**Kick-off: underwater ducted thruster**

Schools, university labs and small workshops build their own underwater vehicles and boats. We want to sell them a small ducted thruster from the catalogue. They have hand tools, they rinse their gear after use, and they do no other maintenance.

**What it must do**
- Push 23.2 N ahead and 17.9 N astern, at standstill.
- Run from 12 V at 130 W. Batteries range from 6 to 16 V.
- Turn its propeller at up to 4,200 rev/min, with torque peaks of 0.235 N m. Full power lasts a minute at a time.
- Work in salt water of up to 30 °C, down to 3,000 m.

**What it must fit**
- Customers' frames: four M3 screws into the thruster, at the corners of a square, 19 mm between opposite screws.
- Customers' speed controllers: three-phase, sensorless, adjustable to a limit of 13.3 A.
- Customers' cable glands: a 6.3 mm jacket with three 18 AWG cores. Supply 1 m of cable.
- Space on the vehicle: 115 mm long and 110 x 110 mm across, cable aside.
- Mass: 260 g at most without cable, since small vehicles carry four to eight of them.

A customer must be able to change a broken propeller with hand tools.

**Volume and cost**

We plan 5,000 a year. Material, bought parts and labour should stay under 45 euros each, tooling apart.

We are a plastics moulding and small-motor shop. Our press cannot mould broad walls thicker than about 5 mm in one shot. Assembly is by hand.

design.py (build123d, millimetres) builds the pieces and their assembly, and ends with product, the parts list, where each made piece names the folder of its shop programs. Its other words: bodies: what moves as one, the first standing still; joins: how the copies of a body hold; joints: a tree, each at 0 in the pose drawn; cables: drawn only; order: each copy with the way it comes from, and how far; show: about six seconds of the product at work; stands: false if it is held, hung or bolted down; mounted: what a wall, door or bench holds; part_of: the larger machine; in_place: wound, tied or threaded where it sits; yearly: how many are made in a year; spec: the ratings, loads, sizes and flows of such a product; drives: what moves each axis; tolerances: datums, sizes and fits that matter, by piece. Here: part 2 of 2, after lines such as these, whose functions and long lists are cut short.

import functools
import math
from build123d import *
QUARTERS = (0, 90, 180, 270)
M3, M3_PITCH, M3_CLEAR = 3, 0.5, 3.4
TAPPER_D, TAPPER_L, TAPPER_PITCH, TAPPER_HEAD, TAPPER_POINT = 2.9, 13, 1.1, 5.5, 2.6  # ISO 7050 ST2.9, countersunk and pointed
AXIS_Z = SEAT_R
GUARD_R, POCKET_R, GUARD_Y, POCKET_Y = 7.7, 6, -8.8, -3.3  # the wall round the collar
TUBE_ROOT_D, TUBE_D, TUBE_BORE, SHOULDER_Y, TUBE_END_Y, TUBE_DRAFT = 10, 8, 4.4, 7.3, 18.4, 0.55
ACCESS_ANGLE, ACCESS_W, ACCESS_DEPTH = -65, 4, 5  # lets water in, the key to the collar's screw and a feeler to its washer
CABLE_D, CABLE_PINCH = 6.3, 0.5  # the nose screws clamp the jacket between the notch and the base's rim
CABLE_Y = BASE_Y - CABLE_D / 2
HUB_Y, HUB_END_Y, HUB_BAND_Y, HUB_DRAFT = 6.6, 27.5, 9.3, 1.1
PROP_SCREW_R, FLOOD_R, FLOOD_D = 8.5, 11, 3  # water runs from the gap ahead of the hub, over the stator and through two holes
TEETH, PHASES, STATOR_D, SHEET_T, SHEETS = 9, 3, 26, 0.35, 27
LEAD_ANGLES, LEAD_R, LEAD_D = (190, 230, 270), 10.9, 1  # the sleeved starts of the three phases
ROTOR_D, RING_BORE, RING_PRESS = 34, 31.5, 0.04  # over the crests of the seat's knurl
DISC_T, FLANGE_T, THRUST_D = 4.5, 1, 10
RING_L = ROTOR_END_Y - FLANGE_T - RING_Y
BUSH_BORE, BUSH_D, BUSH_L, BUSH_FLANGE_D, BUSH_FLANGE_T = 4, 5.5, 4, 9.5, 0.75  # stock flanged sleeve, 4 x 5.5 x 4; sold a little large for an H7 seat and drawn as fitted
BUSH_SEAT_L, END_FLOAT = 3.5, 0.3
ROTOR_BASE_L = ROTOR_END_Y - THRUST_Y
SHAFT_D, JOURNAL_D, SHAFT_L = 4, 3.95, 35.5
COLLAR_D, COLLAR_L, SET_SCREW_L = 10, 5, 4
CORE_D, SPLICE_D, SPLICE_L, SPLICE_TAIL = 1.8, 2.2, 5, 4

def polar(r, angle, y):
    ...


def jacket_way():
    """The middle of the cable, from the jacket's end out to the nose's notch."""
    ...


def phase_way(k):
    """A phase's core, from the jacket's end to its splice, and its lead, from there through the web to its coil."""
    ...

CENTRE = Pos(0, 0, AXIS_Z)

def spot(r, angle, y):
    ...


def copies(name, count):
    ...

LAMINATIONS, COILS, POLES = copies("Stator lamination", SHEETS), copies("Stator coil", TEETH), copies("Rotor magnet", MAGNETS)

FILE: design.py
LINKS, SPLICES = [*copies("Coil link", TEETH - PHASES), "Star link-1"], copies("Phase splice", PHASES)
DRY_GRAMS, CABLE_GRAMS = 300, 65
AHEAD, ASTERN, UP = [0, -1, 0], [0, 1, 0], [0, 0, 1]


def stations(way):
    """A cable's points along its way: the ends of each straight, and the ends and the middle of each bend."""
    points = [way @ 0]
    for edge in Wire(way.edges()).order_edges():
        points += [edge @ t for t in ((1,) if edge.geom_type == GeomType.LINE else (0.5, 1)) if edge.length > 0.5]
    return [["housing", list(p + CENTRE.position), list(way.tangent_at(p))] for p in points]


product = {
    "name": "Underwater ducted thruster",
    "yearly": 5000,
    "part_of": "underwater vehicle",
    "stands": False,
    "mounted": ["Duct-1"],
    "pieces": {
        "Duct": {"folder": "duct", "material": "PC", "finish": "#17171a plastic"},
        "Duct inlay": {"folder": "duct_inlay", "material": "PC", "finish": "#17171a plastic"},
        "Tail cone": {"folder": "tail_cone", "material": "PC", "finish": "#17171a plastic"},
        "Motor base": {"folder": "motor_base", "material": "PC", "finish": "#17171a plastic"},
        "Nose cone": {"folder": "nose_cone", "material": "PC", "finish": "#17171a plastic"},
        "Propeller": {"folder": "propeller", "material": "PC", "finish": "#1484d6 plastic"},
        "Stator lamination": {"folder": "lamination", "material": "electrical steel M270-35A", "finish": "blackened steel"},
        "Rotor flux ring": {"folder": "flux_ring", "material": "structural steel S355", "finish": "zinc steel"},
        "Magnet cage": {"folder": "magnet_cage", "material": "PC", "finish": "#17171a plastic"},
        "Rotor base": {"folder": "rotor_base", "material": "aluminium 6061-T6", "finish": "aluminium",
                       "threads": [{"male": False, "d": M3, "pitch": M3_PITCH, "from": [x, 0, ROTOR_BASE_L], "to": [x, 0, ROTOR_BASE_L - DISC_T]} for x in (PROP_SCREW_R, -PROP_SCREW_R)]},
        "Shaft": {"folder": "shaft", "material": "stainless steel 316", "finish": "stainless steel"},
        "Stack insulation": {"bought": "epoxy insulating resin, class F", "material": "epoxy", "finish": "green plastic", "grams": 0.25},
        "Stator coil": {"bought": "enamelled copper wire 0.5 mm, grade 2, 16 turns", "material": "copper", "finish": "copper", "grams": 0.82},
        "Coil link": {"bought": "enamelled copper wire 0.5 mm, grade 2", "material": "copper", "finish": "copper", "grams": 0.04},
        "Star link": {"bought": "enamelled copper wire 0.5 mm, grade 2, soldered", "material": "copper", "finish": "copper", "grams": 0.03},
        "Stator encapsulation": {"bought": "epoxy potting resin, vacuum degassed", "material": "epoxy", "finish": "clear", "grams": 1.9},
        "Rotor encapsulation": {"bought": "epoxy potting resin, vacuum degassed, black", "material": "epoxy", "finish": "black plastic", "grams": 1.5},
        "Rotor magnet": {"bought": "neodymium arc magnet N48H, 24 degrees x 1.9 x 10, nickel and epoxy coated", "material": "neodymium", "finish": "nickel", "grams": 0.88},
        "Sleeve bearing": {"bought": "flanged plain bush 4 x 5.5 x 4, flange 9.5, plastic", "material": "bearing polymer for use under water", "finish": "#d9cf9a plastic", "grams": 0.12},
        "Thrust washer": {"bought": "shim ring 4 x 8 x 0.5, stainless A4, DIN 988", "material": "stainless steel 316", "finish": "stainless steel", "grams": 0.15},
        "Shaft collar": {"bought": "shaft collar 4 x 10 x 5, stainless A4", "material": "stainless steel 316", "finish": "stainless steel", "grams": 2.4,
                         "threads": [{"male": False, "d": M3, "pitch": M3_PITCH, "from": [COLLAR_D / 2, 0, COLLAR_L / 2], "to": [SHAFT_D / 2, 0, COLLAR_L / 2]}]},
        # The machine screws have a polyamide locking patch, since liquid thread lock cracks polycarbonate
        "Collar set screw, locking patch": {"bought": "ISO4026 M3x4", "material": "stainless steel 316", "finish": "stainless steel"},
        "Nose screw, locking patch": {"bought": "ISO4762 M3x8", "material": "stainless steel 316", "finish": "stainless steel"},
        "Propeller screw, locking patch": {"bought": "ISO4762 M3x6", "material": "stainless steel 316", "finish": "stainless steel"},
        "Duct screw": {"bought": "countersunk tapping screw ISO 7050 ST2.9 x 13 C, cross recess, stainless A4", "material": "stainless steel 316", "finish": "stainless steel", "grams": 0.55,
                       "threads": [{"male": True, "d": TAPPER_D, "pitch": -TAPPER_PITCH, "from": [0, 0, (TAPPER_D - TAPPER_HEAD) / 2], "to": [0, 0, -TAPPER_L]}]},
        "Mounting insert": {"bought": "INSERT M3x5"},
        "Nose insert": {"bought": "INSERT M3x5"},
        "Phase splice": {"bought": "solder, for a lap joint of 18 AWG, 15 A", "material": "copper and solder", "finish": "tin", "grams": 0.15},
        "Cable seal": {"bought": "epoxy potting resin, vacuum degassed, black", "material": "epoxy", "finish": "black plastic", "grams": 11.8},
    },
    "bodies": {
        "housing": ["Duct-1"],
        "rotor": ["Shaft-1", "Rotor base-1", "Rotor flux ring-1", "Magnet cage-1", *POLES, "Rotor encapsulation-1", "Thrust washer-1", "Shaft collar-1", "Collar set screw, locking patch-1", "Propeller-1", *copies("Propeller screw, locking patch", 2)],
    },
    "joins": [
        *[[c, "Duct-1", "press"] for c in copies("Mounting insert", 4)],
        *[[c, "Motor base-1", "press"] for c in copies("Nose insert", 2)],
        *[[c, "Motor base-1", "press"] for c in copies("Sleeve bearing", 2)],  # collar and rotor shut their flanges in
        ["Duct-1", "Duct inlay-1", "overmould"],
        ["Tail cone-1", "Duct-1", "glue"],  # epoxy on the tongues
        *[[c, "Cable seal-1", "glue"] for c in ["Motor base-1", "Stator encapsulation-1", *SPLICES]],
        *[[a, b, "glue"] for a, b in zip(LAMINATIONS, LAMINATIONS[1:])],
        [LAMINATIONS[0], "Motor base-1", "glue"],
        *[[c, "Stator encapsulation-1", "glue"] for c in [*LAMINATIONS, "Stack insulation-1", *COILS]],
        # A link is the phase's own wire, running on unbroken from coil to coil; only the star point is soldered
        *[[LINKS[k], COILS[k + step], "solder"] for k in range(TEETH - PHASES) for step in (0, PHASES)],
        *[["Star link-1", c, "solder"] for c in COILS[-PHASES:]],
        # The shaft carries no drive. Its epoxy and the bore's anodising keep the stainless off the aluminium
        ["Shaft-1", "Rotor base-1", "glue"],
        ["Rotor flux ring-1", "Rotor base-1", "press"],  # over a knurl
        *[[c, "Rotor flux ring-1", "glue"] for c in POLES],
        *[[c, "Rotor encapsulation-1", "glue"] for c in ["Rotor base-1", "Rotor flux ring-1", "Magnet cage-1", *POLES]],
    ],
    "joints": [{"name": "propeller", "type": "hinge", "on": "housing", "moves": "rotor", "at": spot(0, 0, SHOULDER_Y), "axis": ASTERN}],
    # 540 rev/min per volt gives 0.0177 N m per ampere: 11.5 A rated, 13.3 A peak, 4200 rev/min; 0.25 ohm between two phases
    "drives": [{"joint": "propeller", "by": ["Stator encapsulation-1", "Rotor flux ring-1"], "rated": 0.2, "peak": 0.235, "speed": 25200, "brake": False}],
    # Supply: one rail, 12 V (6 to 16 V), 11.5 A rated and 13.3 A peak, from the vehicle's battery through its fuse, switch and sensorless speed controller.
    # The controller is set to 13.3 A at most; one without a current limit is held to 12 V at the motor, which is 75% of throttle on 16 V. Full power is for a minute at a time, in water.
    # Motor: phases A, B and C on the blue, green and white 18 AWG cores of the one cable, each through a potted splice to its coils; the star point lies under the epoxy.
    # The thruster has no board, brake, encoder, sensor or stop button.
    # Of the 1 m cable, only the first 72 mm are drawn
    "cables": [
        {"d": CABLE_D, "finish": "#45464d rubber", "through": [
            *stations(jacket_way()), ["housing", [0.7, CABLE_Y + 0.1, AXIS_Z + 26], [0.05, 0.03, 1]],
            ["housing", [1.8, -10.5, AXIS_Z + 40], [0.1, 0.15, 1]], ["housing", [7.5, -6, AXIS_Z + 64], [0.35, 0.3, 1]], ["housing", [12, -2.5, AXIS_Z + 75], [0.45, 0.35, 1]]]},
        *[{"d": d, "finish": f"{colour} plastic", "through": stations(way)} for k, colour in enumerate(("blue", "green", "white")) for way, d in zip(phase_way(k), (CORE_D, LEAD_D))],
    ],
    "order": [
        {"group": "stator", "steps": [
            {"put": LAMINATIONS[:1]},
            *[{"put": [c], "from": ASTERN, "travel": 5} for c in LAMINATIONS[1:]],
            {"put": ["Stack insulation-1"], "in_place": "poured"},  # dipped and cured
            *[{"put": [c], "in_place": "wound"} for c in COILS + LINKS],
            {"put": ["Stator encapsulation-1"], "in_place": "poured"}]},  # dipped, degassed and cured
        {"group": "rotor", "steps": [
            {"put": ["Rotor base-1"]},
            {"put": ["Shaft-1"], "from": ASTERN, "travel": 40},
            {"put": ["Rotor flux ring-1"], "from": AHEAD, "travel": 40},
            {"put": ["Magnet cage-1"], "from": AHEAD, "travel": 35},
            *[{"put": [c], "from": AHEAD, "travel": 30} for c in POLES],
            {"put": ["Rotor encapsulation-1"], "in_place": "poured"}]},  # the rotor is balanced afterwards
        {"group": "motor unit", "steps": [
            {"put": ["Motor base-1"]},
            {"put": copies("Nose insert", 2), "from": AHEAD, "travel": 10},
            {"put": ["Sleeve bearing-1"], "from": AHEAD, "travel": 12},
            {"put": ["@stator"], "from": ASTERN, "travel": 20},
            # The leads hold their splices 9 to 16 off the web, so they are soldered upright, clear of the base's rim, and then laid over
            *[{"put": [c], "from": AHEAD, "travel": 10} for c in SPLICES],
            {"put": ["Cable seal-1"], "in_place": "poured"},
            {"put": ["Sleeve bearing-2"], "from": ASTERN, "travel": 10},
            {"put": ["@rotor"], "from": ASTERN, "travel": 35},
            {"put": ["Thrust washer-1"], "from": AHEAD, "travel": 10},
            {"put": ["Shaft collar-1"], "from": AHEAD, "travel": 10},
            {"put": ["Collar set screw, locking patch-1"], "from": list(polar(1, ACCESS_ANGLE, 0)), "travel": 25},
            {"put": ["Propeller-1"], "from": ASTERN, "travel": 25},
            {"put": copies("Propeller screw, locking patch", 2), "from": ASTERN, "travel": 10},
            {"put": ["Nose cone-1"], "from": AHEAD, "travel": 15},
            {"put": copies("Nose screw, locking patch", 2), "from": AHEAD, "travel": 30}]},
        {"put": ["Duct inlay-1"]},
        {"put": ["Duct-1"], "from": AHEAD, "travel": 50},  # moulded round the inlay
        {"put": copies("Mounting insert", 4), "from": UP, "travel": 10},
        {"put": ["Tail cone-1"], "from": ASTERN, "travel": 30},
        {"put": ["@motor unit"], "from": AHEAD, "travel": 40},
        *[{"put": [c], "from": list(polar(1, a, 0)), "travel": 15} for c, a in zip(copies("Duct screw", 4), QUARTERS)],
    ],
    "show": [
        {"move": {"propeller": 360}, "seconds": 1.2},
        {"move": {"propeller": 1800}, "seconds": 2.4, "steady": True},
        {"move": {"propeller": 720}, "seconds": 2.4},
    ],
    "tolerances": {
        "Motor base": {"features": [{"at": [0, y, 0], "d": BUSH_D, "size": "H7"} for y in (POCKET_Y + BUSH_SEAT_L / 2, TUBE_END_Y - BUSH_SEAT_L / 2)]},
        "Rotor base": {"datums": [[THRUST_D / 2 - 1, 0, 0], [0, 0, ROTOR_BASE_L / 2]],
                       "features": [{"at": [0, 0, ROTOR_BASE_L / 2], "size": "H7"}, {"at": [(RING_BORE + RING_PRESS) / 2, 0, ROTOR_BASE_L - DISC_T / 2], "position": 0.05}]},
        "Rotor flux ring": {"features": [{"at": [0, 0, RING_L / 2], "d": RING_BORE, "size": "H7"}]},
        "Shaft": {"features": [{"at": [JOURNAL_D / 2, 0, SHAFT_L / 2], "size": "h7", "ra": 0.4}]},
    },
    "spec": {"grams": DRY_GRAMS - CABLE_GRAMS, "size": [102, 96.5, None], "mates": [["Mounting insert-1", "M3"]],
             "volts": 12, "watts": 130, "depth_m": 3000, "rpm": 4200, "use": "underwater, salt water",
             "loads": [{"on": "Propeller-1", "newtons": 23.2, "way": AHEAD, "at": spot(0, 0, HUB_END_Y)},
                       {"on": "Propeller-1", "newtons": 17.9, "way": ASTERN, "at": spot(0, 0, HUB_END_Y)}, {"joint": "propeller", "newton_metres": 0.235}]},
}
